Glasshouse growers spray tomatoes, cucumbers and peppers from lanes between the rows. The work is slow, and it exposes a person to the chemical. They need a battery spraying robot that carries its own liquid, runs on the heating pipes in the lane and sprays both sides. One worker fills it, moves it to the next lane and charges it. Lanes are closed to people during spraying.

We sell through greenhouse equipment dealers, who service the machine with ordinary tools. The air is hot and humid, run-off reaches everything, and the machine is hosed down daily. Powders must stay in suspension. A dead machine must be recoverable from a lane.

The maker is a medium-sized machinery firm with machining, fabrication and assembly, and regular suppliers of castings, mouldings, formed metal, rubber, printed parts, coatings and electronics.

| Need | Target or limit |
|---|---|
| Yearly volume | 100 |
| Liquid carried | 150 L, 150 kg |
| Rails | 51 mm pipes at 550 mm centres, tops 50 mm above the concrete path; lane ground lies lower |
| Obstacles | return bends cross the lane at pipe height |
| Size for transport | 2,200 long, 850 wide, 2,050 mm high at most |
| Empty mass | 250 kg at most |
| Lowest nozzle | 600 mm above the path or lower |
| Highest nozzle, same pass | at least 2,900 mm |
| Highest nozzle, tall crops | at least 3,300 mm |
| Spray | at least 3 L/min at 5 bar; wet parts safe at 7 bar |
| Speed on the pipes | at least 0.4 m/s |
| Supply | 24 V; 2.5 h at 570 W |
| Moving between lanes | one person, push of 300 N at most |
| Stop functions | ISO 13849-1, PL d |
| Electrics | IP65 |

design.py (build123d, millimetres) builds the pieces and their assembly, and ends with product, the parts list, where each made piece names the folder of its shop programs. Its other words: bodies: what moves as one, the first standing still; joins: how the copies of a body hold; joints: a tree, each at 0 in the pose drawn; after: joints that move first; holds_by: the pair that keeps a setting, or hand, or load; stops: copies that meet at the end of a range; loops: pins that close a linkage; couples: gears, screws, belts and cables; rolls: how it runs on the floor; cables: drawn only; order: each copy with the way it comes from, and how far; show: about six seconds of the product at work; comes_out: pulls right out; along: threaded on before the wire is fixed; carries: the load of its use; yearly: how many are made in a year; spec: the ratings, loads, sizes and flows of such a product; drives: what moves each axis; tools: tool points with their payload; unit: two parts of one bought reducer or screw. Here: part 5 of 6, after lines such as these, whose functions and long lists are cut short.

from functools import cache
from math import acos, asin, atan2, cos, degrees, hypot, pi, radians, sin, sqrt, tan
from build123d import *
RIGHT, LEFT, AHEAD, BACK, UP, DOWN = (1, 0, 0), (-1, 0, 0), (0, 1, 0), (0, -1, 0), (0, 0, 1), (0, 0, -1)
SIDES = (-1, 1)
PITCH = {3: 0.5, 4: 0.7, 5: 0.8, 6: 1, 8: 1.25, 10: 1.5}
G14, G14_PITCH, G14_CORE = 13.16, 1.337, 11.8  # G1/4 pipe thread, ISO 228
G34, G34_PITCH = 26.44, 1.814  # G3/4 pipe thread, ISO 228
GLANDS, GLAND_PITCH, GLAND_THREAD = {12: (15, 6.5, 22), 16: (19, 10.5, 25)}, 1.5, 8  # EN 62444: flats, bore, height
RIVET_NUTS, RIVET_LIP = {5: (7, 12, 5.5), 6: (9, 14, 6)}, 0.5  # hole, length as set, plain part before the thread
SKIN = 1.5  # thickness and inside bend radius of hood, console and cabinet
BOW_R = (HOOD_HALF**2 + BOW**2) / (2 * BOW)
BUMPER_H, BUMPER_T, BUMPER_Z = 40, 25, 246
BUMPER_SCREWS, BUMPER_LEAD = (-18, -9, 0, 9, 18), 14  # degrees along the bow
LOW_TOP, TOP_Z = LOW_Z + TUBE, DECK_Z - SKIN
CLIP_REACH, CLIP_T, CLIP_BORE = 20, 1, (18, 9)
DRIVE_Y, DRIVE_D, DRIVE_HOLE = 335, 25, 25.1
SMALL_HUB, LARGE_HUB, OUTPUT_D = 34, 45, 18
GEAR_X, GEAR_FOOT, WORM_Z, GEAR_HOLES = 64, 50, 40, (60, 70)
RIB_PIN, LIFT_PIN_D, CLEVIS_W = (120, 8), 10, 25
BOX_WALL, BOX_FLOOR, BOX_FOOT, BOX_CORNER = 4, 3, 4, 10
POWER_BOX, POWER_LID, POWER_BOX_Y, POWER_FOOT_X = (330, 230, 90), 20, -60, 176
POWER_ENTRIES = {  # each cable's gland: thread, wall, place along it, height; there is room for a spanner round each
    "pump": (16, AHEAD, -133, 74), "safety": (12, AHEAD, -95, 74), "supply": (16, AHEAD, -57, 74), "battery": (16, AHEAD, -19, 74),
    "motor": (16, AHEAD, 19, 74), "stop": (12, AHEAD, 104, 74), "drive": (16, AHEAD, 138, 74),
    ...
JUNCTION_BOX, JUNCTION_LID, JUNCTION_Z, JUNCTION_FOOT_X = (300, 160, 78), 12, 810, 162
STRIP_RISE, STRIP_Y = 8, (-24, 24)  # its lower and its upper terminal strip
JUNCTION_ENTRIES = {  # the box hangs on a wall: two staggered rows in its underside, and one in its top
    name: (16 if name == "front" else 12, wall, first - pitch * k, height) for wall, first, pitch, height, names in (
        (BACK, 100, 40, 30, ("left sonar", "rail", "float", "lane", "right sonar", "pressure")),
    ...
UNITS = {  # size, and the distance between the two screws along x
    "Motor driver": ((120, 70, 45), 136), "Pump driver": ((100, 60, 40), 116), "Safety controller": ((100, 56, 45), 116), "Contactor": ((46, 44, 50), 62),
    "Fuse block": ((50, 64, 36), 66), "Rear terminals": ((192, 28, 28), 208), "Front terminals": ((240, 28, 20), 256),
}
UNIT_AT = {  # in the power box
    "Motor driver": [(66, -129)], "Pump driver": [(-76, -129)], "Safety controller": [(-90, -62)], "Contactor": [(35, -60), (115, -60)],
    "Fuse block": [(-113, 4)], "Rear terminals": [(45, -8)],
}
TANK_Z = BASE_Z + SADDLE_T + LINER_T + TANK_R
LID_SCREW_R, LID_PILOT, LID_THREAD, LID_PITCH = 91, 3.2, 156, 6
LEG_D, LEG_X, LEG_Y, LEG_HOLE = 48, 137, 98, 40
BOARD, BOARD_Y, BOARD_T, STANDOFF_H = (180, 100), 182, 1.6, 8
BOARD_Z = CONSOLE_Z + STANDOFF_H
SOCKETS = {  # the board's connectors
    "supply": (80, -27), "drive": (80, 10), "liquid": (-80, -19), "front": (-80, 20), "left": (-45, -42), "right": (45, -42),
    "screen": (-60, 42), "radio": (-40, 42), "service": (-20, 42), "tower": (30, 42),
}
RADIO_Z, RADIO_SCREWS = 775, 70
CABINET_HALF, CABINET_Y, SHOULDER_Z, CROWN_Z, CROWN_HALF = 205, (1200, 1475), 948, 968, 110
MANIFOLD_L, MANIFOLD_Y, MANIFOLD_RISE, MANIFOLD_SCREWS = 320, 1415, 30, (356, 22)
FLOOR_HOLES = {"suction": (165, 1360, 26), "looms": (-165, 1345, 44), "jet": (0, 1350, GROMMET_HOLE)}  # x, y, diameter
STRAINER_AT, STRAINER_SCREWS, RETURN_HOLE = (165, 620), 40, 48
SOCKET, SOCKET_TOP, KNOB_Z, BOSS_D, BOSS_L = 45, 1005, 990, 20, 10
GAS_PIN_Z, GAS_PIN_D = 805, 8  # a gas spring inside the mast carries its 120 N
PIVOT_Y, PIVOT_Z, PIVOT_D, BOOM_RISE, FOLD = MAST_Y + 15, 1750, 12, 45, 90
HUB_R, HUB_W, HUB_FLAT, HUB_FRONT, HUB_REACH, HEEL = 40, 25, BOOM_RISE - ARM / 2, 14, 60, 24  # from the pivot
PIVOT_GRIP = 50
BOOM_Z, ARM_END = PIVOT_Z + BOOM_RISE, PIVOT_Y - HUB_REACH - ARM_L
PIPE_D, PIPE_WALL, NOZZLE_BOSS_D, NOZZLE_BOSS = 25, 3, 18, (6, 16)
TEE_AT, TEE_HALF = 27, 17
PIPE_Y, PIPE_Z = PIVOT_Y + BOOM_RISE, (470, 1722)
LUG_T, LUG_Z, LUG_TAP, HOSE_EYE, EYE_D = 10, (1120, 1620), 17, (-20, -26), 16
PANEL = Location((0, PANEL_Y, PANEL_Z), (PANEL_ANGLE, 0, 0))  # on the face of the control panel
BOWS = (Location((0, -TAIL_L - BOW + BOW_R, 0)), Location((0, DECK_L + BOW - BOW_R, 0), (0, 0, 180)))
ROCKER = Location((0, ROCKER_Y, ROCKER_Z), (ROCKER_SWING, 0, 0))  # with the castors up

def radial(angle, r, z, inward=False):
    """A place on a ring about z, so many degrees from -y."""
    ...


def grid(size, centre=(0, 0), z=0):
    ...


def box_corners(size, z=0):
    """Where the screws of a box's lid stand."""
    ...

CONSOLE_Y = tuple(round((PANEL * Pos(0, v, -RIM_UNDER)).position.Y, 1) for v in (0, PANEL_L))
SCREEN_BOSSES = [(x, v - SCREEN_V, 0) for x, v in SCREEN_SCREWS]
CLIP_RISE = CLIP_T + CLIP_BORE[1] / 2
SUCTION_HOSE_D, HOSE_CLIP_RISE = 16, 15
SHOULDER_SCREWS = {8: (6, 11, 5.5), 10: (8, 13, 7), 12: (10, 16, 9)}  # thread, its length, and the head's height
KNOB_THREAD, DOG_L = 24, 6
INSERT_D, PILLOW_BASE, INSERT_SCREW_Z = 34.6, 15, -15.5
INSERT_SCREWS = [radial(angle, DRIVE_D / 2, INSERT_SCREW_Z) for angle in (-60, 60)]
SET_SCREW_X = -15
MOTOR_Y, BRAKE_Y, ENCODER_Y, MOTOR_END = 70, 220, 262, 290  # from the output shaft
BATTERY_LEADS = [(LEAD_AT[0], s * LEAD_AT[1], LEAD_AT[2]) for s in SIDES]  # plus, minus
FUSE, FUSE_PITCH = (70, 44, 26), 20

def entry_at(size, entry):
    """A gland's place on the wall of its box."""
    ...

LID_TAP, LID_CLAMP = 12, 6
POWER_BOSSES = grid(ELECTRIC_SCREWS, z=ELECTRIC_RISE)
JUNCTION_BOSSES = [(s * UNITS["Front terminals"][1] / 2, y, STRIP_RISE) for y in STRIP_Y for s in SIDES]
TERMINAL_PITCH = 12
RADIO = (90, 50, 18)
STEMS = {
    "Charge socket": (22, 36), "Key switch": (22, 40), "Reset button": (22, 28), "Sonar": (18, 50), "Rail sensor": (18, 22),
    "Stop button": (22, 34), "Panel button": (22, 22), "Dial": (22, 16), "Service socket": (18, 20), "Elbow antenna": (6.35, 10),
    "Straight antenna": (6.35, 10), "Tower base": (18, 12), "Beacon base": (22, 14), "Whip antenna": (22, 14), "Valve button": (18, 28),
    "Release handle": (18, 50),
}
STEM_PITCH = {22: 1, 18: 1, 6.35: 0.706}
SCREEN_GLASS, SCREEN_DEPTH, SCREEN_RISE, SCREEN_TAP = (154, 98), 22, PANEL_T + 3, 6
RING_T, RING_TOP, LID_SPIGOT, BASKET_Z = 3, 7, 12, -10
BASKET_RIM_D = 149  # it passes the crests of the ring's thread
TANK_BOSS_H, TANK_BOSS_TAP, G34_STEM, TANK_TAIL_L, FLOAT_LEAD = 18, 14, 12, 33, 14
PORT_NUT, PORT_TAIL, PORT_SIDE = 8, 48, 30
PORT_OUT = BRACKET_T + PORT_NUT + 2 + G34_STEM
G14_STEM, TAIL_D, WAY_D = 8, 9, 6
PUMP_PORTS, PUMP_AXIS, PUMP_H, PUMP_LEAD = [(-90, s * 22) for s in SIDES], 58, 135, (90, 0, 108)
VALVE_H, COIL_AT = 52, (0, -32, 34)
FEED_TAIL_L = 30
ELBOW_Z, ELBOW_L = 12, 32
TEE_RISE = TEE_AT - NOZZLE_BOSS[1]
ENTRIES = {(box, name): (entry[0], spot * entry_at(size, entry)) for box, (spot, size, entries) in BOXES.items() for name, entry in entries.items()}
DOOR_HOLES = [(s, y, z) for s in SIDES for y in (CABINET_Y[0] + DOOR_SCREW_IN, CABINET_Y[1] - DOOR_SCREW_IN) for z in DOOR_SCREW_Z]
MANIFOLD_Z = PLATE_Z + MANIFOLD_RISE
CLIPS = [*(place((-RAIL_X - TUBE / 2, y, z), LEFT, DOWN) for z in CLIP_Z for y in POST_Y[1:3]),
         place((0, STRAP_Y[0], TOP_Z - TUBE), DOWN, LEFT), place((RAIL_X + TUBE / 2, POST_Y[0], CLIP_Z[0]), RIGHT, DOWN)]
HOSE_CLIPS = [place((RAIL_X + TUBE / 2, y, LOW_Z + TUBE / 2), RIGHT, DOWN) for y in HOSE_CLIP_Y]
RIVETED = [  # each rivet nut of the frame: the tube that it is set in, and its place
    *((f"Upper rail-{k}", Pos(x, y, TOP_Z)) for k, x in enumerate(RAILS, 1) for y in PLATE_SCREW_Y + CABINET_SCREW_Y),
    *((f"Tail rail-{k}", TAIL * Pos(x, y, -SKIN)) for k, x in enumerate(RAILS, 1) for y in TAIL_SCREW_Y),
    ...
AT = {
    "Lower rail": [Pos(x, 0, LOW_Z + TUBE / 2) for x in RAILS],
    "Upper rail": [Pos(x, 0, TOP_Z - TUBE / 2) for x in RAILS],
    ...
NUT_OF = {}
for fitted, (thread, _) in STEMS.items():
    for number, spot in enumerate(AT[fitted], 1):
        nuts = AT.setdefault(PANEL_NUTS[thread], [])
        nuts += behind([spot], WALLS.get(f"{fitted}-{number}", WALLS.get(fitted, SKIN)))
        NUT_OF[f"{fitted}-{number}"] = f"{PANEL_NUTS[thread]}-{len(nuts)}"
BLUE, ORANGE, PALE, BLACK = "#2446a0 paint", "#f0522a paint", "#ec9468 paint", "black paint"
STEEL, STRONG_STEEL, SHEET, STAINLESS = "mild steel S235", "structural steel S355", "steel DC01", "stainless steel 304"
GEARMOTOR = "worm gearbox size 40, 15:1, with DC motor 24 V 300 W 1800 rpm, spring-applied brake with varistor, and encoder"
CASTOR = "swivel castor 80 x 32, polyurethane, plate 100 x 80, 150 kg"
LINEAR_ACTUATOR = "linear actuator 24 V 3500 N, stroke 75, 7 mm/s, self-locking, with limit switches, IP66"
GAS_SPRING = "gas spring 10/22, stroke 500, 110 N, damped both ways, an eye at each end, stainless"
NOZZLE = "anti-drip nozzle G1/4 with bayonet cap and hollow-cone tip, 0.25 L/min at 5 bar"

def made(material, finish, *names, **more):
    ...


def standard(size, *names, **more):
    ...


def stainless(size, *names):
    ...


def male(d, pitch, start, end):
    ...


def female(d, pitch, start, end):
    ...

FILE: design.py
def tapped_at(d, starts, along, depth):
    return [female(d, PITCH.get(d, G14_PITCH), start, Vector(start) + Vector(along) * depth) for start in starts]


def bought(name, what, material, finish, grams, *threads):
    if name in STEMS:
        d, depth = STEMS[name]
        threads = [male(d, STEM_PITCH[d], (0, 0, 0), (0, 0, -depth))]
    return {name: {"bought": what, "material": material, "finish": finish, "grams": grams, **({"threads": list(threads)} if threads else {})}}


def rivet_nuts(name, d, grams):
    _, length, plain = RIVET_NUTS[d]
    thread = female(d, PITCH[d], (0, 0, -plain), (0, 0, -length))
    return {name: {**bought(name, f"knurled rivet nut M{d}, small countersunk head", STAINLESS, "stainless steel", grams, thread)[name], "set": True}}


def shoulder_screws(name, d, grip, grams):
    thread, length, _ = SHOULDER_SCREWS[d]
    return bought(name, f"shoulder screw ISO 7379 {d} x {grip}, M{thread}, stainless", STAINLESS, "stainless steel", grams,
                  male(thread, PITCH[thread], (0, 0, -grip), (0, 0, -grip - length)))


def box_threads(size, entries, bosses, boss_screw):
    walls = [(entry[0], entry_at(size, entry)) for entry in entries.values()]
    return [*tapped_at(5, box_corners(size, size[2]), DOWN, LID_TAP), *tapped_at(boss_screw, bosses, DOWN, bosses[0][2] - 2),
            *(female(d, GLAND_PITCH, spot.position, (spot * Pos(0, 0, -BOX_WALL)).position) for d, spot in walls)]


G14_MALE = male(G14, G14_PITCH, (0, 0, 0), (0, 0, -G14_STEM))
KNOB_MALE = male(10, PITCH[10], (0, 0, KNOB_THREAD), (0, 0, 0))
LID_ENGAGED = (0, 0, RING_TOP), (0, 0, RING_TOP - LID_SPIGOT)
G34_MALE = male(G34, G34_PITCH, (0, 0, 0), (0, 0, -G34_STEM))
G34_FEMALE = female(G34, G34_PITCH, (0, 0, 0), (0, 0, G34_STEM + 1))

PIECES = {
    **made(STEEL, BLACK, "Lower rail", "Upper rail", "Tail rail", "Frame post", "Cross member", "Tray member", "Mast member", "Axle hanger", "Battery tray", "Tray divider",
           "Valve tab", "Box member", "Crush sleeve", "Outrigger", "Actuator lug", "Rocker tube", "Rocker collar", "Rocker rib", "Castor seat"),
    **made("alloy steel 42CrMo4", "zinc steel", "Drive axle", "Idler axle"),
    **made("PA6", "#e6e2d6 plastic", "Drive roller", "Idler roller"),
    **made(STAINLESS, "stainless steel", "Axle spacer", "Bearing spacer", "End washer", "Upper mast", "Boom spigot", "Boom pipe", "Spray pipe",
           "Nozzle boss", "Pipe end", "Pipe cap", "Pipe lug", "Tower bracket", "Manifold", "Manifold foot", "Clamp shoe", "Drive spacer", "Drive washer",
           "Thrust sleeve", "Friction plate"),
    **made("aluminium 6061-T6", "aluminium", "Idler hub"),
    **made(STEEL, "zinc steel", "Motor plate", "Sensor bracket", "Battery clamp", "Bearing strap"),
    **made(SHEET, BLACK, "Drip channel", "Chain guard", "Guard side", "Guard back", "Chain pan", "Pan side"),
    **made(SHEET, BLUE, "Hood deck", "Hood tail", "Nose band", "Tail band", "Battery hatch"),
    **made(STEEL, BLUE, "Corner tab"),
    **made("aluminium 5052-H32", "aluminium", "Rating plate", "Electrical plate"),
    **made(STRONG_STEEL, ORANGE, "Base plate"),
    **made(STEEL, ORANGE, "Cradle bar", "Tank stop", "Saddle band", "Saddle gusset", "Console leg", "Console rim", "Cabinet floor", "Socket tube", "Socket flange",
           "Console doubler", "Clamp boss", "Stop boss", "Mast sleeve", "Knuckle cheek", "Thrust cheek", "Lock block", "Heel stop", "Boom hub", "Boom arm"),
    **made(SHEET, ORANGE, "Console tray", "Left cheek", "Right cheek", "Control panel", "Cabinet rear", "Cabinet front", "Cabinet top", "Cabinet door"),
    **made(STRONG_STEEL, PALE, "Lower mast"),
    **made("rubber EPDM", "black rubber", "Saddle liner", "Arm seal", "Left leg seal", "Right leg seal"),
    **made("rubber EPDM", "grey rubber", "Sleeve seal"),
    **made("foam", "black rubber", "Panel gasket", "Screen gasket"),  # closed-cell EPDM
    **made("HDPE", "white plastic", "Tank"),
    **made("acetal (POM)", "white plastic", "Guide pad", "Pivot bush", "Rocker bearing"),
    **made("PA12", "#f0522a plastic", "Guide bush"),
    **made("FR4", "green", "Control board"),
    **made(STAINLESS, "stainless steel", "Eye pin"),
    # Every screw that has no lock nut goes in with medium thread locker, which is not drawn
    **standard("ISO4762 M10x80", "Pillow bolt"),
    **standard("ISO4762 M10x60", "Socket bolt"),
    **standard("ISO4762 M10x25", "Axle screw"),
    **standard("ISO4762 M8x12", "Castor screw"),
    **standard("ISO4762 M6x60", "Bearing screw"),
    **standard("ISO4762 M6x30", "Wheel screw"),
    **standard("ISO4762 M6x25", "Motor plate screw"),
    **standard("ISO4762 M6x20", "Gearbox screw"),
    **standard("ISO4762 M6x16", "Bracket screw"),
    **stainless("ISO4762 M5x16", "Cover screw"),
    **standard("ISO4762 M4x10", "Unit screw"),
    **stainless("ISO7380 M6x60", "Cheek bolt"),
    **stainless("ISO7380 M6x55", "Mast bolt"),
    **stainless("ISO7380 M6x50", "Lug screw"),
    **stainless("ISO7380 M6x40", "Arm bolt"),
    **stainless("ISO7380 M6x20", "Deck screw", "Tray screw", "Power box screw"),
    **stainless("ISO7380 M6x16", "Tail screw"),
    **stainless("ISO7380 M5x16", "Pump screw", "Manifold screw"),
    **stainless("ISO7380 M5x12", "Strainer screw", "Electrical plate screw"),
    **stainless("ISO7380 M5x10", "Bumper screw", "Bush screw"),
    **stainless("ISO7380 M5x8", "Guard screw", "Door screw", "Tower screw", "Hatch screw", "Corner screw"),
    **stainless("ISO7380 M4x12", "Terminals screw"),
    **stainless("ISO7380 M4x10", "Panel screw"),
    **stainless("ISO7380 M4x8", "Radio screw"),
    **stainless("ISO7380 M3x8", "Screen screw", "Board screw"),
    **stainless("TAPPING 4.2x9.5", "Clip screw"),
    **stainless("TAPPING 4.2x16", "Lid screw"),
    **standard("ISO4026 M6x6", "Large sprocket screw"),
    **standard("ISO4026 M6x5", "Insert screw", "Small sprocket screw"),
    **standard("ISO7040 M10", "Pillow nut", "Socket nut"),
    **stainless("ISO7040 M10", "Pivot nut"),
    **stainless("ISO7040 M8", "Actuator nut"),
    **stainless("ISO7040 M6", "Mast nut", "Arm nut", "Foot pin nut"),
    **stainless("ISO10511 M4", "Terminals nut"),
    **standard("ISO7089 M10", "Pillow washer"),
    **standard("ISO7089 M6", "Motor plate washer"),
    **stainless("ISO10642 M3x10 with thread lock", "Eye screw"),
    **standard("CLINCH M5", "Door nut", "Tower nut", "Guard nut", "Hatch nut"),
    **standard("STANDOFF M3x8", "Standoff"),
    **standard("BEARING 6204", "Bearing inner ring", "Bearing outer ring"),
    **rivet_nuts("Rivet nut", 6, 4),
    **rivet_nuts("Floor nut", 5, 2),
    **shoulder_screws("Pivot screw", PIVOT_D, PIVOT_GRIP, 70),
    **shoulder_screws("Actuator pin", LIFT_PIN_D, CLEVIS_W, 30),
    **shoulder_screws("Foot pin", GAS_PIN_D, SOCKET, 25),
    **bought("Disc spring", "disc spring DIN 2093 A 25, 25 x 12.2 x 1.5, FREE 2.05, zinc flake coated", "spring steel", "zinc steel", 4),
    **bought("Friction lining", "friction disc 45 x 25 x 3, moulded lining, friction 0.3 wet to 0.4 dry", "phenolic laminate", "#3b332c plastic", 6),
    **bought("Gas spring tube", GAS_SPRING, "stainless steel 316", "stainless steel", 420),
    **bought("Gas spring rod", GAS_SPRING, "stainless steel 316", "stainless steel", 350),
    **bought("Castor plate", CASTOR, STEEL, "zinc steel", 320),
    **bought("Castor fork", CASTOR, STEEL, "zinc steel", 330),
    **bought("Castor wheel", CASTOR, "TPU", "dark grey plastic", 170),
    **bought("Actuator case", LINEAR_ACTUATOR, "aluminium A380", "black paint", 1350),
    **bought("Actuator rod", LINEAR_ACTUATOR, STAINLESS, "stainless steel", 250),
    **bought("Release handle", "twist-lock pull handle with Bowden cable, M18", "PA6-GF30", "black plastic", 90),
    **bought("Hose clip", "snap-in pipe clip 16", "PP", "black plastic", 3),
    **bought("Lock knob", "star knob 32 with stainless screw M10 x 30, dog point", STAINLESS, "black plastic", 34, KNOB_MALE),
    **bought("Clamp knob", "star knob 32 with stainless screw M10 x 24, flat point", STAINLESS, "black plastic", 32, KNOB_MALE),
    **bought("Cable clip", "rubber-lined P-clip, 12 wide", STAINLESS, "black rubber", 6),
    **bought("Roller key", "parallel key DIN 6885 A 8 x 7 x 50", "steel C45", "steel", 21),
    **bought("Axle key", "parallel key DIN 6885 A 8 x 7 x 25", "steel C45", "steel", 10),
    **bought("Sprocket key", "parallel key DIN 6885 A 6 x 6 x 25", "steel C45", "steel", 7),
    **bought("Pillow block", "pillow block ball bearing UCP205, sealed", "cast iron", "#2f5d46 paint", 675),  # with the outer ring, balls and seals
    **bought("Pillow insert", "pillow block ball bearing UCP205, sealed", "bearing steel 100Cr6", "steel", 115,
             *(female(6, PITCH[6], (seat * Pos(0, 0, (INSERT_D - DRIVE_D) / 2)).position, seat.position) for seat in INSERT_SCREWS)),
    **bought("Wheel centre", "flange-mounted wheel 190 x 40, polyurethane on aluminium, 350 kg", "aluminium A356", "aluminium", 860),
    **bought("Wheel tyre", "flange-mounted wheel 190 x 40, polyurethane on aluminium, 350 kg", "TPU", "dark grey rubber", 370),
    **bought("Chain", "roller chain 08B-1, 48 links with connecting link", "steel C45", "blackened steel", 425),
    **bought("Large sprocket", "sprocket 08B-1, 15 teeth, hardened, bore 25 with keyway", "steel C45", "steel", 300,
        *tapped_at(6, [(SET_SCREW_X, 0, LARGE_HUB / 2)], DOWN, 6.7)),
    **bought("Small sprocket", "sprocket 08B-1, 12 teeth, hardened, bore 18 with keyway", "steel C45", "steel", 185,
        *tapped_at(6, [(SET_SCREW_X, 0, SMALL_HUB / 2)], DOWN, 5.2)),
    **bought("Gearbox housing", GEARMOTOR, "aluminium A380", "#9aa3ab paint", 1600, *tapped_at(6, grid(GEAR_HOLES, z=-GEAR_FOOT), UP, 13)),
    **bought("Worm wheel", GEARMOTOR, "steel C45", "steel", 850),
    **bought("Motor stator", GEARMOTOR, STEEL, BLACK, 2600),
    **bought("Motor rotor", GEARMOTOR, "steel C45", "steel", 1600),
    **bought("Motor brake", GEARMOTOR, STEEL, "zinc steel", 1100),
    **bought("Motor encoder", GEARMOTOR, "ABS", "black plastic", 70),
    **bought("Battery", "lithium iron phosphate battery 12 V 80 Ah in case LBN3, for two in series, with handles and two moulded leads with plugs, IP65",
             "ABS", "dark grey plastic", 10000),
    **bought("Main fuse", "twin fuse holder with one feed, IP67, fuses 58 V 60 A (main) and 15 A (charger)", "PBT-GF30 V0", "black plastic", 95),
    **bought("Power box", "die-cast enclosure 330 x 230 x 110 with feet and tapped entries, IP66", "aluminium A380", BLACK, 1850,
             *box_threads(POWER_BOX, POWER_ENTRIES, POWER_BOSSES, 5)),
    **bought("Power box lid", "lid with gasket for the die-cast enclosure 330 x 230, IP66", "aluminium A380", BLACK, 820),
    **bought("Junction box", "polycarbonate enclosure 300 x 160 x 90 with feet and tapped entries, IP66", "PC", "grey plastic", 560,
             *box_threads(JUNCTION_BOX, JUNCTION_ENTRIES, JUNCTION_BOSSES, 4)),
    **bought("Junction box lid", "lid with gasket for the polycarbonate enclosure 300 x 160, IP66", "PC", "grey plastic", 220),
    **bought("Small gland", "cable gland M12 x 1.5 for 3 to 6.5, IP68", "PA6", "black plastic", 4, male(12, GLAND_PITCH, (0, 0, 0), (0, 0, -GLAND_THREAD))),
    **bought("Large gland", "cable gland M16 x 1.5 for 5 to 10, IP68", "PA6", "black plastic", 7, male(16, GLAND_PITCH, (0, 0, 0), (0, 0, -GLAND_THREAD))),
    **bought("Motor driver", "DC motor driver 24 V 40 A, four-quadrant, RS-485", "aluminium 6063-T6", "black anodised aluminium", 450),
    **bought("Pump driver", "two-channel DC motor driver 24 V 2 x 15 A, RS-485", "aluminium 6063-T6", "black anodised aluminium", 250),
    **bought("Safety controller", "safety controller 24 V, PL d, for two two-channel stops, two 8k2 edges and an interlock, with monitored reset, "
             "three transistor outputs and two force-guided relay contacts of 6 A", "PA6 V0", "yellow plastic", 250),
    **bought("Contactor", "DC contactor 80 A with mirror contact, coil 24 V with suppressor", "PBT-GF30 V0", "grey plastic", 320),
    **bought("Fuse block", "blade fuse block 32 V with minus bar, fuses 20 A (pump), 5 A (brake and valves) and 5 A (control)", "PA6 V0", "black plastic", 90),
    **bought("Rear terminals", "barrier terminal strip 20 A, 16 ways", "PA6 V0", "grey plastic", 150),
    **bought("Front terminals", "barrier terminal strip 20 A, 20 ways, with comb bridges", "PA6 V0", "grey plastic", 190),
    **bought("Radio module", "radio modem 5 V, Wi-Fi and 4G, three SMA ports", "aluminium 6063-T6", "aluminium", 110,
        *tapped_at(4, [(s * RADIO_SCREWS / 2, 0, 0) for s in SIDES], UP, 8)),
    **bought("Bumper", "pressure-sensitive safety edge 25 x 40 with 8k2 end resistor, EPDM on a curved aluminium rail", "aluminium 6063-T6", "black rubber", 750,
             *(female(5, 0.8, radial(a, BOW_R, BUMPER_Z).position, radial(a, BOW_R + 11, BUMPER_Z).position) for a in BUMPER_SCREWS)),
    **bought("Charge socket", "charging socket 24 V 15 A with cap, and a contact that the plug breaks, M22", "PA6", "#4a55a8 plastic", 45),
    **bought("Key switch", "key isolator switch 24 V 60 A, M22", "zinc", "chrome", 110),
    **bought("Switch key", "key isolator switch 24 V 60 A, M22", "PA6", "black plastic", 8),
    **bought("Reset button", "push button 24 V 5 A, M22, IP65", "PA6", "black plastic", 30),
    **bought("Sonar", "ultrasonic distance sensor 24 V, M18, IP67", "PBT-GF30", "black plastic", 25),
    **bought("Rail sensor", "inductive proximity sensor 24 V, M18, 12 mm, IP67", "brass C360", "nickel", 85),
    **bought("Stop button", "emergency stop switch 24 V 5 A, two break contacts, M22, IP65", "PA6", "red plastic", 50),
    **bought("Panel button", "stainless push button 24 V 3 A, M22, IP67", STAINLESS, "stainless steel", 32),
    **bought("Dial", "panel potentiometer 10k with knob, M22, IP65", "PA6", "black plastic", 24),
    **bought("Service socket", "sealed service socket with cap, 4 pins, M18", "PA6", "black plastic", 16),
    **bought("Elbow antenna", "elbow antenna with SMA bulkhead", "TPE", "black plastic", 12),
    **bought("Straight antenna", "rod antenna with SMA bulkhead", "TPE", "black plastic", 12),
    **bought("Tower base", "LED signal tower 24 V 2 W with buzzer, M18, IP65", "ABS", "#d2d2d0 plastic", 130),
    **bought("Tower lens", "LED signal tower 24 V 2 W with buzzer, M18, IP65", "PC", "#bfe8d0 plastic", 50),
    **bought("Beacon base", "LED beacon 24 V 2 W, M22, IP65", "ABS", "black plastic", 40),
    **bought("Beacon lens", "LED beacon 24 V 2 W, M22, IP65", "PC", "#1f7a45 plastic", 25),
    **bought("Whip antenna", "remote control receiver 24 V with whip antenna, M22", "ASA", "white plastic", 70),
    **bought("Valve button", "lit push button 24 V 3 A, M18, IP65", "PA6", "#1d4a30 plastic", 20),
    **bought("Float switch", "reed float switch 24 V 0.5 A, G3/4, fitted from outside", "PP", "white plastic", 30, G34_MALE),
    **bought("Ring nut", "ring nut M22 x 1", "PA6-GF30", "black plastic", 2, female(22, 1, (0, 0, 0), (0, 0, 5))),
    **bought("Sensor nut", "thin panel nut M18 x 1", "brass C360", "nickel", 8, female(18, 1, (0, 0, 0), (0, 0, 4))),
    **bought("Antenna nut", "SMA panel nut 1/4-36", "brass C360", "brass", 0.5, female(6.35, 0.706, (0, 0, 0), (0, 0, 2.5))),
    **bought("Screen case", "7 inch touch screen 24 V 5 W, RS-485, IP65 front", "ABS", "#26262c plastic", 420,
        *tapped_at(3, SCREEN_BOSSES, DOWN, SCREEN_TAP)),
    **bought("Screen glass", "7 inch touch screen 24 V 5 W, RS-485, IP65 front", "glass", "#565a80 plastic", 70),
    **bought("Meter case", "LCD panel meter 0 to 30 V, snap-in, IP65 front", "ABS", "#33363a plastic", 16),
    **bought("Meter window", "LCD panel meter 0 to 30 V, snap-in, IP65 front", "PC", "#b4c4c0 plastic", 1),
    **bought("Meter seal", "flat seal for a panel meter, 45 x 27 x 1.2, EPDM", "rubber EPDM", "black rubber", 0.5),
    **bought("Lid ring", "threaded ring for a sprayer tank lid 225", "PP", "#e0222a plastic", 170, female(LID_THREAD, LID_PITCH, *LID_ENGAGED)),
    **bought("Tank lid", "vented sprayer tank lid 225", "PP", "#e0222a plastic", 230, male(LID_THREAD, LID_PITCH, *LID_ENGAGED)),
    **bought("Lid seal", "flat seal for a lid ring, 166 x 194 x 2.5, FKM", "rubber FKM", "black rubber", 36),
    **bought("Fill basket", f"sprayer fill basket {BASKET_RIM_D}", "PP", "black plastic", 170),
    **bought("Tank boss", "spin-weld tank boss G3/4", "HDPE", "white plastic", 12,
             female(G34, G34_PITCH, (0, 0, TANK_BOSS_H), (0, 0, TANK_BOSS_H - TANK_BOSS_TAP))),
    **bought("Bulkhead nut", "back nut G3/4", "PP", "black plastic", 5, female(G34, G34_PITCH, (0, 0, 0), (0, 0, PORT_NUT))),
    # Pipe threads are sealed with tape, which also lets each fitting be turned to its place, and every hose has a worm clip; neither is drawn
    **bought("Outlet elbow", "elbow hose tail G3/4 x 12", "PP", "black plastic", 30, G34_FEMALE),
    **bought("Drain valve", "three-way ball valve with two 12 mm tails and a G3/4 drain", "PP", "black plastic", 90,
             male(G34, G34_PITCH, (0, 0, 0), (0, 0, -PORT_OUT))),
    **bought("Outlet tail", "hose tail G3/4 x 12", "PP", "black plastic", 14, G34_MALE),
    **bought("Return tail", "hose tail G3/4 x 8", "PP", "black plastic", 13, G34_MALE),
    **bought("Agitator jet", "agitator nozzle G3/4 with 8 mm tail, 7.5 L/min at 5 bar", "PP", "black plastic", 22, G34_MALE),
    **bought("Tank strap", "ratchet strap 25 mm with two hooks, polyester webbing, 5 kN", "fabric", "#1c1c22 plastic", 480),
    **bought("Pump", "diaphragm pump 24 V 220 W, 12 L/min at 5 bar, 7 bar at most, FKM valves, sealed lead", "PP-GF30", "black plastic", 3600),
    **bought("Strainer", "suction strainer 50 mesh with bowl and 12 mm tails", "PP", "#3a3f46 plastic", 180,
        *tapped_at(5, [(s * STRAINER_SCREWS / 2, 0, 0) for s in SIDES], AHEAD, 12)),
    # The valves' passages are drawn open, without their seats
    **bought("Solenoid valve", "solenoid valve 24 V 8 W, normally closed, G1/4, 10 bar, FKM", "stainless steel 316", "dark grey plastic", 210, G14_MALE),
    **bought("Relief valve", "adjustable pressure-regulating relief valve G1/4, 2 to 7 bar, set to 5", "PP-GF30", "black plastic", 70, G14_MALE),
    **bought("Pressure gauge", "pressure gauge 50, 0 to 10 bar, G1/4", "stainless steel 316", "stainless steel", 110, G14_MALE),
    **bought("Pressure sensor", "pressure transmitter 24 V, 0 to 10 bar, G1/4", "stainless steel 316", "stainless steel", 70, G14_MALE),
    **bought("Hose elbow", "elbow hose tail G1/4 x 8", "brass CW617N", "brass", 35, G14_MALE),
    **bought("Feed tail", "hose tail G1/4 x 12", "brass CW617N", "brass", 28, G14_MALE),
    **bought("Hose grommet", "rubber grommet 20 x 13", "rubber EPDM", "black rubber", 2),
    **bought("Jet grommet", "rubber grommet 20 x 13, for 3 mm plate", "rubber EPDM", "black rubber", 2),
    **bought("Suction grommet", "rubber grommet 26 x 17", "rubber EPDM", "black rubber", 4),
    **bought("Loom grommet", "rubber grommet 44 x 36", "rubber EPDM", "black rubber", 7),
    **bought("Eye grommet", "rubber bush 16 x 13", "rubber EPDM", "black rubber", 2),
    **bought("Mast spacer", "spacer 10 x 6.4 x 35, stainless", STAINLESS, "stainless steel", 13),
    **bought("Splice spacer", "spacer 10 x 6.4 x 40, stainless", STAINLESS, "stainless steel", 15),
    **bought("Panel spacer", "spacer 7 x 4.3 x 3.2, stainless", STAINLESS, "stainless steel", 0.6),
    **bought("Rail plug", "ribbed plug for square tube 40 x 2", "LDPE", "black plastic", 8),
    **bought("Bar plug", "ribbed plug for square tube 30 x 2", "LDPE", "#f0522a plastic", 5),
    **bought("Rocker plug", "ribbed plug for round tube 32 x 2.5", "LDPE", "black plastic", 3),
    **bought("Lead grommet", "rubber grommet 10 x 4", "rubber EPDM", "black rubber", 1),
    **bought("Member grommet", "rubber grommet 18.5 x 8", "rubber EPDM", "black rubber", 3),
    **bought("Nozzle tee", "branch tee G1/4, male by two female", "brass CW617N", "brass", 48, G14_MALE,
             *(thread for s in SIDES for thread in tapped_at(G14, [(s * TEE_HALF, 0, TEE_RISE)], (-s, 0, 0), G14_STEM + 1))),

    **bought("Nozzle body", NOZZLE, "PA6-GF30", "#26262a plastic", 28, G14_MALE),
    **bought("Nozzle cap", NOZZLE, "acetal (POM)", "#2a7d5f plastic", 8),
    **bought("Flush plug", "knurled flush plug G1/4 with seal", "PP", "black plastic", 7, G14_MALE),
}


def every(*names):
    """The copies of these pieces: "Pump" is all of them, "Sonar 3 4" the third and fourth."""
    found = []
    for name in names:
        words = name.split()
        numbers = [int(w) for w in words if w.isdigit()]
        piece = " ".join(w for w in words if not w.isdigit())
        found += [f"{piece}-{k}" for k in numbers or range(1, len(AT[piece]) + 1)]
    return found


def run(piece, first, last):
    return " ".join([piece, *map(str, range(first, last + 1))])


def spot_of(copy):
    piece, _, number = copy.rpartition("-")
    return AT[piece][int(number) - 1]


def way_of(spot, way=UP):
    return Plane(spot).from_local_coords(way) - spot.position


def xyz(point):
    return [round(v, 3) + 0.0 for v in point]


HANDS = ("left", "right")
BODIES = {
    "frame": [],
    "drive axle": every("Drive axle", "Drive roller", "Wheel centre 1 2", "Wheel tyre 1 2", run("Wheel screw", 1, 8), "Drive spacer", "Drive washer",
                        "Axle screw 1 2", "Pillow insert", "Insert screw", "Roller key", "Axle key", "Large sprocket", "Large sprocket screw"),
    "gear output": every("Worm wheel", "Small sprocket", "Sprocket key", "Small sprocket screw"),
    "motor rotor": every("Motor rotor"),
    "left idler": every("Idler roller 1", "Idler hub 1", "Bearing outer ring 1 3", "Wheel centre 3", "Wheel tyre 3", run("Wheel screw", 9, 12)),
    "right idler": every("Idler roller 2", "Idler hub 2", "Bearing outer ring 2 4", "Wheel centre 4", "Wheel tyre 4", run("Wheel screw", 13, 16)),
    "rocker": every("Rocker tube", "Rocker collar", "Rocker plug", "Rocker rib", "Castor seat", "Castor plate", "Castor screw"),
    **{f"{hand} castor": every(f"Castor fork {k}") for k, hand in enumerate(HANDS, 1)},
    **{f"{hand} castor wheel": every(f"Castor wheel {k}") for k, hand in enumerate(HANDS, 1)},
    "actuator case": every("Actuator case", "Actuator pin 1", "Actuator nut 1"),
    "actuator rod": every("Actuator rod", "Actuator pin 2", "Actuator nut 2"),
    "lid": every("Tank lid"),
    "mast knob": every("Clamp knob"),
    "mast": every("Lower mast", "Guide pad", "Mast sleeve", "Sleeve seal", "Upper mast", "Splice spacer", "Mast spacer", "Mast bolt", "Cheek bolt", "Mast nut",
                  "Gas spring tube", "Eye pin", "Eye screw", "Thrust cheek", "Thrust sleeve", "Disc spring", "Friction plate",
                  "Knuckle cheek", "Lock block", "Heel stop", "Pivot screw", "Pivot nut", "Spray pipe", "Pipe lug", "Eye grommet", "Lug screw", "Pipe cap",
                  "Pipe end 1", "Hose elbow 1", run("Nozzle boss", 1, 4), run("Nozzle tee", 1, 4), run("Nozzle body", 1, 8), run("Nozzle cap", 1, 8)),
    "boom knob": every("Lock knob"),
    "boom": every("Boom hub", "Pivot bush", "Friction lining", "Boom arm", "Boom spigot", "Arm bolt", "Arm nut", "Boom pipe", "Pipe end 2", "Flush plug", "Hose elbow 2",
                  "Arm seal", run("Nozzle boss", 5, 8), run("Nozzle tee", 5, 7), run("Nozzle body", 9, 14), run("Nozzle cap", 9, 14)),
}


def joined(how, these, *those):
    """Each of these to each of those."""
    return [[a, b, how] for a in every(these) for b in every(*those)]


def paired(how, these, those):
    return [[a, b, how] for a, b in zip(every(these), every(those))]


JOINS = [
    # MIG welds on tube and plate, TIG on the covers and the wet pipes
    *joined("weld", "Lower rail", "Tray member", "Box member", "Cross member 1 2"), *joined("weld", "Upper rail", "Mast member", "Cross member 3 4 5"),
    *joined("weld", run("Frame post", 1, 4), "Lower rail 1", "Upper rail 1"), *joined("weld", run("Frame post", 5, 8), "Lower rail 2", "Upper rail 2"),
    *paired("weld", "Tail rail", "Upper rail"), *paired("weld", "Axle hanger", "Lower rail"),
    *joined("weld", "Drip channel", "Cross member 3"), *joined("weld", "Valve tab", "Lower rail 2"),
    *paired("weld", "Crush sleeve 1 2 3 4", "Lower rail 1 1 2 2"), *paired("weld", "Crush sleeve 5 6 7 8", "Mast member 1 2 1 2"),
    *joined("weld", "Outrigger", "Upper rail 1", "Actuator lug"),
    *joined("weld", "Rocker tube", "Rocker collar", "Rocker rib"), *paired("weld", "Castor seat", "Rocker rib"),
    *joined("weld", "Chain guard", "Guard side", "Guard back"), *joined("weld", "Chain pan", "Pan side"),
    *joined("weld", "Battery tray", "Tray divider"),
    *joined("weld", "Hood deck", "Nose band"), *joined("weld", "Tail band", "Hood tail", "Corner tab"),
    *joined("weld", "Base plate", "Cradle bar", "Saddle gusset", "Console leg"), *joined("weld", "Cradle bar", "Tank stop"),
    *joined("weld", "Saddle band 1", "Saddle gusset 1 2"), *joined("weld", "Saddle band 2", "Saddle gusset 3 4"),
    *paired("weld", "Console doubler", "Console leg"),
    *joined("weld", "Console tray", "Console doubler", "Left cheek", "Right cheek", "Console rim"), *joined("weld", "Console rim", "Left cheek", "Right cheek"),
    *joined("weld", "Cabinet floor", "Cabinet rear", "Cabinet front"), *joined("weld", "Cabinet top", "Cabinet rear", "Cabinet front"),
    *joined("weld", "Socket tube", "Socket flange", "Clamp boss", "Stop boss"),
    *joined("weld", "Knuckle cheek", "Lock block", "Heel stop"), *joined("weld", "Thrust cheek", "Lock block", "Heel stop"), *joined("weld", "Boom arm", "Boom hub"),
    *joined("weld", "Manifold", "Manifold foot", run("Nozzle boss", 9, 15)),
    *joined("weld", "Tank boss", "Tank"),  # spin welded
    *joined("weld", "Spray pipe", "Pipe lug", "Pipe cap", "Pipe end 1", run("Nozzle boss", 1, 4)),
    *joined("weld", "Boom pipe", "Boom spigot", "Pipe end 2", run("Nozzle boss", 5, 8)),
    *joined("glue", "Rating plate", "Hood tail"), *paired("glue", "Saddle liner", "Saddle band"), *joined("glue", "Friction lining", "Boom hub"),
    *joined("glue", "Sleeve seal", "Mast sleeve"), *joined("glue", "Arm seal", "Boom arm"),
    # Plugs, pads, bushes and bearings are pressed in; clinch nuts, standoffs and rivet nuts are set after coating
    *paired("press", "Rail plug 1 2 5 6", "Lower rail 1 1 2 2"), *paired("press", "Rail plug 3 7", "Upper rail"), *paired("press", "Rail plug 4 8", "Tail rail"),
    *joined("press", "Bar plug", "Cradle bar"), *joined("press", "Guide pad", "Lower mast"), *joined("press", "Standoff", "Console tray"),
    *joined("press", "Door nut 1 2 5 6", "Cabinet rear"), *joined("press", "Door nut 3 4 7 8", "Cabinet front"),
    *joined("press", "Bearing outer ring 1 3", "Idler hub 1"), *joined("press", "Bearing outer ring 2 4", "Idler hub 2"),
    *joined("press", "Rocker plug", "Rocker tube"), *joined("press", "Hatch nut", "Hood deck"),
    *joined("press", "Tower nut", "Right cheek"), *joined("press", "Guard nut", "Chain guard"), *joined("press", "Pivot bush", "Boom hub"),
    *joined("press", "Left leg seal", "Base plate"), *joined("press", "Right leg seal", "Base plate"),
    *([nut, tube, "crimp"] for nut, (tube, _) in zip(every("Rivet nut"), RIVETED)), *joined("crimp", "Floor nut", "Cabinet floor"),
    *joined("snap", "Meter case", "Control panel"), *joined("rests", "Fill basket", "Lid ring"),
    *paired("glue", "Meter window", "Meter case"), *joined("glue", "Beacon lens", "Beacon base"),  # each is sold as one sealed unit
    *joined("tie", "Tank strap", "Tank"),  # hooked into the gussets and drawn tight by its ratchet; webbing, hooks and ratchet are one piece
]


# Order of assembly


def put(*names, way=None, travel=60, **more):
    """Steps that put these copies in from one side, or each along its own axis."""
    steps = {}
    for copy in every(*names):
        steps.setdefault(tuple(xyz(way or way_of(spot_of(copy)))), []).append(copy)
    return [{"put": found, "from": list(side), "travel": travel, **more} for side, found in steps.items()]


def singly(*names, then=(), travel=20):
    """One copy a step, along its own axis. then: the further moves that bring it out of a tight place."""
    return [{"put": [copy], "path": [xyz(way_of(spot_of(copy)) * travel), *map(list, then)]} for copy in every(*names)]


def units(*pairs, travel=60):
    """Bought units of two parts, copy by copy, each along its own axis."""
    return [{"put": list(parts), "from": xyz(way_of(spot_of(parts[0]))), "travel": travel} for parts in zip(*(every(name) for name in pairs))]


def fit(*names, travel=60):
    """Panel fittings from the front, then their nuts from behind."""
    steps = []
    for copy in every(*names):
        piece, _, number = NUT_OF[copy].rpartition("-")
        parts = [copy, *every(*{"Key switch-1": ["Switch key"], "Tower base-1": ["Tower lens"], "Beacon base-1": ["Beacon lens"]}.get(copy, []))]
        steps += [{"put": parts, "from": xyz(way_of(spot_of(copy))), "travel": travel}, *put(f"{piece} {number}", travel=STEMS[copy.rpartition("-")[0]][1] + 2)]
    return steps


def group(name, steps, **how):
    return [{"group": name, "steps": steps}, {"put": [f"@{name}"], **how}]


def glands(box):
    return put(*(f"{piece} {k}" for piece, d in (("Small gland", 12), ("Large gland", 16))
                 for k, owner in enumerate((owner for (owner, _), (size, _) in ENTRIES.items() if size == d), 1) if owner == box), travel=20)


def nozzles(first, last):
    return [*put(run("Nozzle tee", first, last), travel=30),
            *units(run("Nozzle body", 2 * first - 1, 2 * last), run("Nozzle cap", 2 * first - 1, 2 * last), travel=30)]


def side(s):
    return {"from": [s, 0, 0], "travel": 140}


UNDER_ROCKER = -way_of(ROCKER)
ORDER = [
    *put("Lower rail", way=UP), *put("Tray member", "Box member", "Cross member 1 2", way=UP),
    *put("Axle hanger 1", way=LEFT), *put("Axle hanger 2", way=RIGHT),
    *put("Frame post"), *put("Upper rail"), *put("Cross member 3 4 5", "Mast member"), *put("Tail rail", "Drip channel", way=BACK), *put("Valve tab"),
    *put("Crush sleeve", travel=45), *put("Outrigger", way=LEFT), *put("Actuator lug", way=LEFT),
    *put("Rail plug", "Rivet nut", "Cable clip", "Hose clip", "Main fuse", "Drain valve", travel=30), *put("Clip screw", "Bulkhead nut", travel=25),
    *put("Outlet elbow", "Member grommet", travel=25), *fit("Sonar 6", "Release handle"),
    *group("drive unit", [
        *put("Gearbox housing", "Worm wheel", "Motor stator", "Motor rotor", "Motor brake", "Motor encoder"), *put("Sprocket key", travel=30),
        *put("Small sprocket", way=RIGHT), *put("Small sprocket screw", travel=30), *put("Motor plate", way=DOWN), *put("Gearbox screw"),
    ], path=[[0, 0, -220]]),
    *put("Motor plate washer"), *put("Motor plate screw"),
    *group("live axle", [
        *put("Drive axle"), *put("Axle key", travel=20), *put("Large sprocket", way=RIGHT, travel=270), *put("Large sprocket screw", travel=30),
        *units("Pillow block", "Pillow insert", travel=190), *put("Insert screw", travel=30), *put("Drive spacer", travel=150), *put("Roller key", travel=20),
    ], path=[[0, 0, -200]]),
    *put("Pillow washer 1 2 3 4", travel=40), *put("Pillow bolt", travel=90),
    *singly("Pillow washer 5 6", "Pillow nut 1 2", then=[(-100, 0, 0)], travel=25), *singly("Pillow washer 7 8", "Pillow nut 3 4", then=[(100, 0, 0)], travel=25),
    *put("Drive roller", travel=140), *put("Idler axle", way=RIGHT, travel=740), *put("Axle spacer", travel=140),
    *(step for k, s in enumerate(SIDES, 1) for step in group(f"idler roller {k}", [
        *put(f"Idler roller {k}"), *put(f"Idler hub {k}", travel=100), {"put": every(f"Bearing outer ring {k}", f"Bearing inner ring {k}"), **side(-s)},
        *put(f"Bearing spacer {k}", travel=140), {"put": every(f"Bearing outer ring {k + 2}", f"Bearing inner ring {k + 2}"), **side(s)},
    ], **side(s))),
    *put("Drive washer", "End washer"), *put("Axle screw"), *units("Wheel centre", "Wheel tyre", travel=80), *put("Wheel screw"),
    {"put": every("Chain"), "in_place": "threaded"},
    *group("guard", [*put("Chain guard"), *put("Guard nut", travel=20), *put("Guard side"), *put("Guard back", way=LEFT)], path=[[0, 0, 110], [200, 0, 0]]),
    *group("pan", [*put("Chain pan"), *put("Pan side 1", way=LEFT), *put("Pan side 2")], path=[[0, 0, -100]]), *put("Guard screw", travel=20),
    *put("Sensor bracket"), *put("Bracket screw"), *fit("Rail sensor"),
    *put("Actuator case", "Actuator rod", travel=400), *put("Actuator pin 1", travel=45), *put("Actuator nut 1", travel=20),
    *group("rocker", [
        *put("Rocker tube"), *put("Rocker collar", travel=110), *put("Rocker rib 1", way=LEFT), *put("Rocker rib 2"), *put("Castor seat", way=UNDER_ROCKER),
        *(step for k in (1, 2) for step in put(f"Castor plate {k}", f"Castor fork {k}", f"Castor wheel {k}", way=UNDER_ROCKER)),
        *put("Castor screw", travel=100), *put("Rocker plug", travel=20), *put("Rocker bearing 1 2", way=UP),
    ], path=[[0, 0, -200]]),
    *put("Rocker bearing 3 4", way=DOWN), *put("Bearing strap", way=DOWN), *put("Bearing screw", travel=70),
    *put("Actuator pin 2", travel=45), *put("Actuator nut 2", travel=20),
    *group("power electrics", [
        *put("Power box"), *put("Electrical plate", travel=100), *put("Electrical plate screw", *UNIT_AT, travel=100),
        *put(run("Unit screw", 1, 14), travel=100), *glands("power"), *put("Power box lid"), *put("Cover screw 1 2 3 4", travel=40),
    ], path=[[0, 0, 5], [0, -280, 0]]),
    *put("Power box screw 1 2", travel=300), *singly("Power box screw 3 4", then=[(0, -60, 0), (0, 0, 200)], travel=120),
    *group("tray", [*put("Battery tray"), *put("Tray divider")], path=[[450, 0, 0]]), *put("Battery clamp 1", travel=300), *put("Tray screw 1 2", travel=300),
    *group("hood", [
        *put("Hood deck"), *put("Nose band", way=AHEAD), *put("Lead grommet 3", travel=20), *put("Bumper 2", way=AHEAD),
        *put(run("Bumper screw", 6, 10), travel=30), *fit("Sonar 3 4 5"), *put("Hatch nut", travel=20),
    ], path=[[0, 0, 200]]),
    *group("cradle", [
        *put("Base plate"), *put("Cradle bar"), *put("Tank stop"), *put("Saddle gusset", way=UP, travel=120), *put("Saddle band", way=UP, travel=120),
        *put("Console leg"), *put("Console doubler"), *put("Console tray"), *put("Left cheek", way=LEFT), *put("Right cheek"), *put("Console rim"),
        *put("Saddle liner", way=UP, travel=120), *put("Bar plug", travel=30), *put("Standoff", way=DOWN, travel=30),
        *singly("Tower nut", then=[(-30, -25, 0), (0, 0, 150)]), *put("Tower bracket", way=RIGHT), *put("Tower screw", travel=20), *fit("Tower base"),
        *put("Lead grommet 1", travel=20),
        *fit("Elbow antenna", "Straight antenna", "Service socket"), *put("Control board", travel=150), *put("Board screw", travel=20),
        {"put": every("Radio module"), "path": [[0, -40, 0], [0, 0, 120]]}, *put("Radio screw", travel=20),
    ], path=[[0, 0, 60]]),
    *singly(run("Deck screw", 1, 14), travel=25),
    *group("cabinet", [
        *put("Cabinet floor"), *put("Floor nut", travel=20), *put("Cabinet rear", "Cabinet front"), *put("Cabinet top"),
        *(step for k, (s, y, _) in enumerate(DOOR_HOLES, 1) for step in singly(f"Door nut {k}", then=[(0, sum(CABINET_Y) / 2 - y, 0), (s * 100, 0, 0)])),
        *fit("Beacon base", "Whip antenna", "Valve button", "Stop button 2"), *put("Hose grommet", "Jet grommet", "Suction grommet", "Loom grommet", travel=20),
        {"put": every("Pump"), "path": [[0, 0, 5], [0, 40, 0], [-350, 0, 0]]}, *singly("Pump screw", then=[(0, 20, 40), (400, 0, 0)], travel=140),
        {"put": every("Strainer"), "path": [[0, 60, 0], [200, 0, 0]]}, *put("Strainer screw", travel=20),
        *group("manifold", [
            *put("Manifold"), *put("Manifold foot 1", way=LEFT), *put("Manifold foot 2", way=RIGHT), *put(run("Nozzle boss", 9, 15), travel=30),
            *put("Pressure sensor", "Feed tail", "Solenoid valve", "Relief valve", "Pressure gauge", travel=70),
        ], path=[[0, 0, 15], [0, -15, 0], [450, 0, 0]]),
        *singly("Manifold screw 1 2", then=[(-100, 0, 0)], travel=55), *singly("Manifold screw 3 4", then=[(100, 0, 0)], travel=55),
        *group("junction box", [
            *put("Junction box"), *put("Front terminals", travel=90), *put(run("Unit screw", 15, 18), travel=90), *glands("junction"),
            *put("Junction box lid"), *put("Cover screw 5 6 7 8", travel=30),
        ], path=[[0, 40, 0], [420, 0, 0]]),
        *put("Terminals screw", travel=20), *put("Terminals nut", travel=100),
    ], path=[[0, 0, 600]]),
    *singly(run("Deck screw", 15, 18), travel=25),
    # The batteries slide in through their door, and are changed the same way, with the tank in place
    *put("Battery 1", way=RIGHT, travel=560), *put("Battery 2", way=RIGHT, travel=560),
    *put("Battery clamp 2", way=RIGHT, travel=280), *singly("Tray screw 3 4", then=[(260, 0, 0)], travel=25),
    *put("Battery hatch"), *put("Hatch screw", travel=20),
    *group("tank", [
        *put("Tank"), *put("Tank boss", travel=20), *put("Outlet tail", "Float switch", "Agitator jet", travel=100),
        *put("Lid seal"), *put("Lid ring"), *put("Lid screw", travel=25),
    ], path=[[0, 0, 600]]),
    *singly("Return tail", then=[(-300, 0, 0)], travel=60), {"put": every("Tank strap"), "in_place": "tied"}, *put("Fill basket", travel=180), *put("Tank lid"),
    *put("Cabinet door"), *put("Door screw", travel=20),
    *group("socket", [*put("Socket tube"), *put("Socket flange", way=DOWN, travel=250), *put("Clamp boss", "Stop boss")], path=[[0, 0, 950]]),
    *put("Socket bolt", travel=70), *singly("Socket nut 1 3", then=[(0, -60, 0), (0, 0, -300)], travel=65),
    *singly("Socket nut 2 4", then=[(0, 40, 0), (0, 0, -300)], travel=65),
    *group("lower mast", [
        *put("Lower mast"), *put("Gas spring tube", "Gas spring rod", way=DOWN, travel=650), *put("Eye pin", travel=45), *put("Eye screw", travel=20),
        *put("Guide pad", travel=20), *put("Guide bush", travel=540), *put("Clamp shoe", travel=20),
    ], path=[[0, 0, 950]]),
    *put("Foot pin", travel=70), *put("Foot pin nut", travel=25), *put("Bush screw", travel=20), *put("Clamp knob", travel=40),
    *put("Mast sleeve", travel=100), *put("Upper mast", travel=100), *put("Sleeve seal", travel=200),
    *put(run("Splice spacer", 1, 4), "Mast spacer"), *put(run("Mast bolt", 1, 4), travel=70),
    *group("knuckle", [*put("Knuckle cheek"), *put("Lock block", "Heel stop", way=RIGHT), *put("Thrust cheek")], path=[[0, 0, 100]]),
    *put("Splice spacer 5"), *put("Mast bolt 5", "Cheek bolt", travel=70), *put("Mast nut", travel=25),
    *group("spray pipe", [
        *put("Spray pipe"), *put("Pipe lug 1", travel=720), *put("Pipe lug 2", travel=140), *put("Pipe cap", "Pipe end 1", run("Nozzle boss", 1, 4), travel=30),
        *nozzles(1, 4), *put("Hose elbow 1", "Eye grommet", travel=30),
    ], path=[[0, 150, 0]]),
    *put("Lug screw", travel=70),
    *group("boom", [
        *group("boom arm", [*put("Boom arm"), *put("Boom hub", way=AHEAD), *put("Pivot bush", "Friction lining", "Arm seal", travel=20)], path=[[0, 0, 60]]),
        *group("boom pipe", [
            *put("Boom pipe"), *put("Boom spigot", "Pipe end 2", run("Nozzle boss", 5, 8), travel=30), *nozzles(5, 7), *put("Hose elbow 2", "Flush plug", travel=30),
        ], path=[[0, -110, 0]]),
        *put("Arm bolt"), *put("Arm nut", travel=25),
    ], path=[[0, 0, 100]]),
    *put("Friction plate", way=UP, travel=100), *put("Thrust sleeve", travel=20), *put("Disc spring 1", travel=20), *put("Disc spring 2", way=RIGHT, travel=20),
    *put("Pivot screw", travel=80), *put("Pivot nut", travel=25), *put("Lock knob", travel=40),
    *put("Panel gasket"), *put("Panel spacer", travel=20),
    *group("panel", [
        *put("Control panel"), *put("Screen gasket", way=-way_of(PANEL)), *put("Screen case", "Screen glass", way=-way_of(PANEL)),
        *put("Screen screw", "Meter seal", travel=20), *units("Meter case", "Meter window"),
        *fit("Panel button", "Dial", "Stop button 1"),
    ], path=[xyz(way_of(PANEL) * 100)]),
    *put("Panel screw", travel=20),
    *put("Left leg seal", "Right leg seal", way=DOWN, travel=20),
    *group("tail", [
        *put("Hood tail"), *put("Tail band", way=BACK), *put("Corner tab", way=DOWN, travel=120), *put("Corner screw", travel=20),
        *put("Rating plate"), *put("Lead grommet 2", travel=20), *put("Bumper 1", way=BACK),
        *put(run("Bumper screw", 1, 5), travel=30), *fit("Sonar 1 2", "Charge socket", "Key switch", "Reset button"),
    ], path=[[0, -20, 20], [0, -300, 0]]),
    *put("Tail screw", travel=20),
]


# Cables and hoses

RED_LEAD, BLACK_LEAD, GREY_LEAD, HOSE = "red rubber", "black rubber", "grey rubber", "#e8702a rubber"


def cable(d, finish, *corners, bodies=()):
    """Straight runs between the corners, with bends of 3.3 diameters' radius. bodies: (corner, body) from which on it rides on that body."""
    points, through = [Vector(c) for c in corners], []
    for k, corner in enumerate(points):
        body = ["frame", *(name for start, name in bodies if start <= k)][-1]
        ways = [(b - a).normalized() for a, b in zip(points[max(k - 1, 0):k + 1], points[max(k, 1):k + 2])]
        reach = 3.3 * d * tan(acos(min(ways[0].dot(ways[-1]), 1)) / 2)
        ends = [(corner - ways[0] * reach, ways[0]), (corner + ways[-1] * reach, ways[-1])] if reach > 1 else [(corner, ways[0])]
        through += [[body, xyz(point), xyz(way)] for point, way in ends]
    return {"d": d, "finish": finish, "through": through}


def leaving(copy, point, way, length):
    """Where a lead leaves a copy, and its first corner."""
    spot = spot_of(copy)
    start = Plane(spot).from_local_coords(point)
    return start, start + way_of(spot, way) * length


def back_of(copy, length=18, x=0):
    return leaving(copy, (x, 0, -STEMS[copy.rpartition("-")[0]][1]), DOWN, length)


def terminal(copy, way, length, y=0):
    """The last corner before a terminal, and the terminal."""
    w, _, h = UNITS[copy.rpartition("-")[0]][0]
    return leaving(copy, ((way - (int(w // TERMINAL_PITCH) - 1) / 2) * TERMINAL_PITCH, y, h), UP, length)[::-1]


def rear(way, length=32):
    return terminal("Rear terminals-1", way, length)


def link(d, finish, start, end):
    """From one terminal to another."""
    return cable(d, finish, *terminal(*start)[::-1], *terminal(*end))


def gland_way(name, length, box="power"):
    """The corners outside and inside a gland."""
    d, spot = ENTRIES[box, name]
    return [(spot * Pos(0, 0, z)).position for z in (GLANDS[d][2] + length, -2 * GLAND_THREAD)]


def front(name, length=28):
    """Into the junction box, and onto the nearest terminal of its strip. The glands next to the wall are level with the terminals."""
    (w, _, h), (_, wall, x, z) = UNITS["Front terminals"][0], JUNCTION_ENTRIES[name]
    strip = "Front terminals-2" if wall == AHEAD or name in ("safety", "edge") else "Front terminals-1"
    drop = z - STRIP_RISE - h
    over, end = terminal(strip, int((0.95 * x + w / 2) // TERMINAL_PITCH), drop, 7 * wall[1])
    return *gland_way(name, length, "junction"), *([over, end] if drop > TERMINAL_PITCH else [over])


def plug(socket, x=0, length=20):
    return leaving("Control board-1", (SOCKETS[socket][0] + x, SOCKETS[socket][1], BOARD_T), UP, length)[::-1]


def down_leg(socket, x, z, y=-6):
    """From a side connector of the board, down inside the leg to z."""
    (u, v), high = SOCKETS[socket], BOARD_Z + BOARD_T + 5
    leg = (LEG_X if u > 0 else -LEG_X) + x
    return (u, BOARD_Y + v, high), (leg, BOARD_Y + v, high), (leg, LEG_Y + y, high), (leg, LEG_Y + y, z)


def clipped(k, side):
    """Forward through one side of a cable clip."""
    middle = (CLIPS[k] * Pos(CLIP_REACH + side * CLIP_BORE[1] / 2, 0, CLIP_RISE)).position
    return middle + Vector(BACK) * 40, middle + Vector(AHEAD) * 40


def up_cabinet(k, low, high=None):
    """From under the deck through the cabinet's floor, at the k-th of ten places round the grommet."""
    x, y, _ = FLOOR_HOLES["looms"]
    u, v = 13 * cos(k * pi / 5), 13 * sin(k * pi / 5)
    return (x + u, y + v, low), (x + u, y + v, high or TANK_Z + v - u)


def along_frame(row, side, k, high=None):
    """Through the upper or the lower row of clips on the left, and up into the cabinet."""
    first, last = clipped(2 * row, side)[0], clipped(2 * row + 1, side)[1]
    return (first.X, 240, first.Z), last + Vector(AHEAD) * 30, *up_cabinet(k, last.Z, high)


def loom(socket, side, k):
    """From the board, down the left leg and along the frame to the junction box."""
    return *down_leg(socket, 6 * side, clipped(0, side)[0].Z), *along_frame(0, side, k), *front(socket)


def over_box(name, length):
    """Back over the power box's lid, and down into a gland of its rear wall."""
    outside, inside = gland_way(name, length)
    return (outside.X, outside.Y, OVER_BOX), outside, inside


def from_bumper(k):
    spot = BOWS[k] * radial(BUMPER_LEAD, BOW_R, BUMPER_Z, True)
    return spot.position, spot.position + way_of(spot) * 45


def motor_top(y, z, length):
    return leaving("Motor stator-1", (0, y, WORM_Z + z), UP, length)


POLES = [leaving(copy, point, RIGHT, length) for copy, point, length in zip(every("Battery 1 1 2 2"), 2 * BATTERY_LEADS, (108, 25, 25, 42))]
FUSE_IN = leaving("Main fuse-1", (FUSE[0] / 2, 0, FUSE[2] / 2), RIGHT, 20)
FUSE_OUT, CHARGE_FUSE_OUT = (leaving("Main fuse-1", (-FUSE[0] / 2, s * FUSE_PITCH / 2, FUSE[2] / 2), LEFT, 20) for s in SIDES)
OVER_BOX = LOW_TOP + POWER_BOX[2] + POWER_LID + 16
RADIO_Y = CONSOLE_Y[1] - SKIN - RADIO[2] / 2
SUCTION_AT, JET_AT = (FLOOR_HOLES[name][:2] for name in ("suction", "jet"))
OUTLET, JET, RETURN = (leaving(copy, (0, 0, TANK_TAIL_L), UP, 60) for copy in every("Outlet tail", "Agitator jet", "Return tail"))
VALVE_IN, VALVE_OUT = (leaving("Drain valve-1", (0, s * PORT_TAIL, PORT_SIDE), (0, s, 0), length) for s, length in zip(SIDES, (100, 40)))
PUMP_IN, PUMP_OUT = (leaving("Pump-1", (*port, PUMP_H), UP, 62) for port in PUMP_PORTS)
FEED = leaving("Feed tail-1", (0, 0, FEED_TAIL_L), UP, MANIFOLD_Y - NOZZLE_BOSS[1] - FEED_TAIL_L - PUMP_OUT[0].Y)
VALVE_TOP = MANIFOLD_Z + NOZZLE_BOSS[1] + VALVE_H
STOWED = [(clip * Pos(0, 0, HOSE_CLIP_RISE)).position + Vector(AHEAD) * s * 50 for clip, s in zip(HOSE_CLIPS, SIDES)]
EYE_X, EYE_Y = HOSE_EYE[0], PIPE_Y + HOSE_EYE[1]
PAST_KNUCKLE = (-36, PIVOT_Y + HUB_FLAT)
HOSE_Z = BOOM_Z + NOZZLE_BOSS[1] + ELBOW_Z

# Supply rails
#   24 V battery, 60 A: two batteries in series > main fuse > key isolator > power box (10 mm2)
#   24 V switched, 60 A: two contactors in series > motor driver (10 mm2); by a 20 A fuse, pump driver (2.5 mm2)
#   24 V RUN, 5 A: key isolator > fuse block > first relay contact of the safety controller > brake, and by the board the valves (1 mm2)
#   24 V control, 5 A: key isolator > fuse block > rear terminals > safety controller and board J1 (1.5 mm2)
#   24 V charging, 15 A: battery plus > 15 A fuse in the main fuse's holder > socket, so that it charges with the key out (2.5 mm2)
#   0 V: battery minus > motor driver (10 mm2) > pump driver, rear terminals and the fuse block's minus bar > charging socket (2.5 mm2)
#   5 V, 2 A: converter on the board > controller, radio, meters, dials
# Stop circuit, in leads of its own
#   both contacts of both stop buttons, both bumpers with their end resistors, and the charging socket's break contact > safety controller
#   safety controller > the coils of both contactors, the motor driver's enable, and a relay contact in each lead of the brake
#   A stop, a bump, a broken lead or the charger's plug drops them all. RUN is taken ahead of the contactors, so that the coasting motor
#   cannot feed it: the valves shut, and the brake's coil empties into its varistor at once. Power comes back only by the reset button,
#   and only if both mirror contacts have closed. The board reads the state, and has no say in it.
# Terminals; each cable is drawn to one way, from which its cores fan out
#   rear, 16 ways: 3 of +24 V, 3 of 0 V, RUN, brake, 2 of RS-485, 2 of the stop circuit's state, 3 sonars, rail sensor
#   front lower, 20 ways: 4 of +24 V, 4 of 0 V, 2 of RUN, 3 valves, 3 sonars, rail sensor, float, pressure, 1 spare
#   front upper, 20 ways: 3 of +24 V, 3 of 0 V, 3 buttons, beacon, receiver, and, each behind an empty way, 2 and 2 for the stop and 2 for the edge
#   Ways of one rail are bridged, so that no screw in the junction box takes more than one core
# Loads and inputs
#   travel motor, 16 A rated and 26 A peak: motor driver (6 mm2), commanded over RS-485 in the drive loom; encoder: motor driver
#   pump 9 A, castor actuator 4 A: pump driver (2.5 and 1 mm2), on the same bus
#   brake 0.8 A: RUN > coil > second relay contact > board transistor, drive loom; three valves 0.33 A each: board transistors, liquid loom
#   sonars, rail sensors, float, pressure sensor, valve buttons, receiver: board inputs, drive and front looms
#   screen, meters, buttons, dials, tower, radio, service socket: board connectors in the console; beacon: front loom
# The batteries' own leads end in IP65 plugs.
# Each other lead ends in the keyed plug of its connector, or in a lug under a boot, and those of the tail, the panel and the batteries lie in a
# loop of 300 so that these can be laid aside; the runs are drawn without plugs and loops
CABLES = [
    cable(7, RED_LEAD, *POLES[1], *POLES[2][::-1]),
    cable(7, RED_LEAD, *POLES[0], FUSE_IN[0]),
    cable(7, RED_LEAD, *FUSE_OUT, *clipped(5, 1)[::-1], *back_of("Key switch-1", 52, 6)[::-1]),
    cable(7, RED_LEAD, *back_of("Key switch-1", 31, -6), *over_box("key", 24), *terminal("Contactor-1", 0, 34, 0)),
    cable(7, BLACK_LEAD, *POLES[3], (177, 750, 300), (177, 480, 300), *clipped(4, -1)[::-1], *gland_way("battery", 50), *terminal("Motor driver-1", 0, 33, 20)),
    cable(10, BLACK_LEAD, *motor_top(180, 60, 40), (20, 220, 320), *gland_way("motor", 35), *terminal("Motor driver-1", 5, 43, 0)),
    cable(5, GREY_LEAD, *motor_top((ENCODER_Y + MOTOR_END) / 2, 22, 35), (5, 390, 260), *gland_way("encoder", 70), *terminal("Motor driver-1", 3, 44, 0)),
    cable(5, BLACK_LEAD, *motor_top(BRAKE_Y + 20, 42, 30), (-30, 330, 285), *gland_way("brake", 70), *terminal("Safety controller-1", 5, 30, 15)),
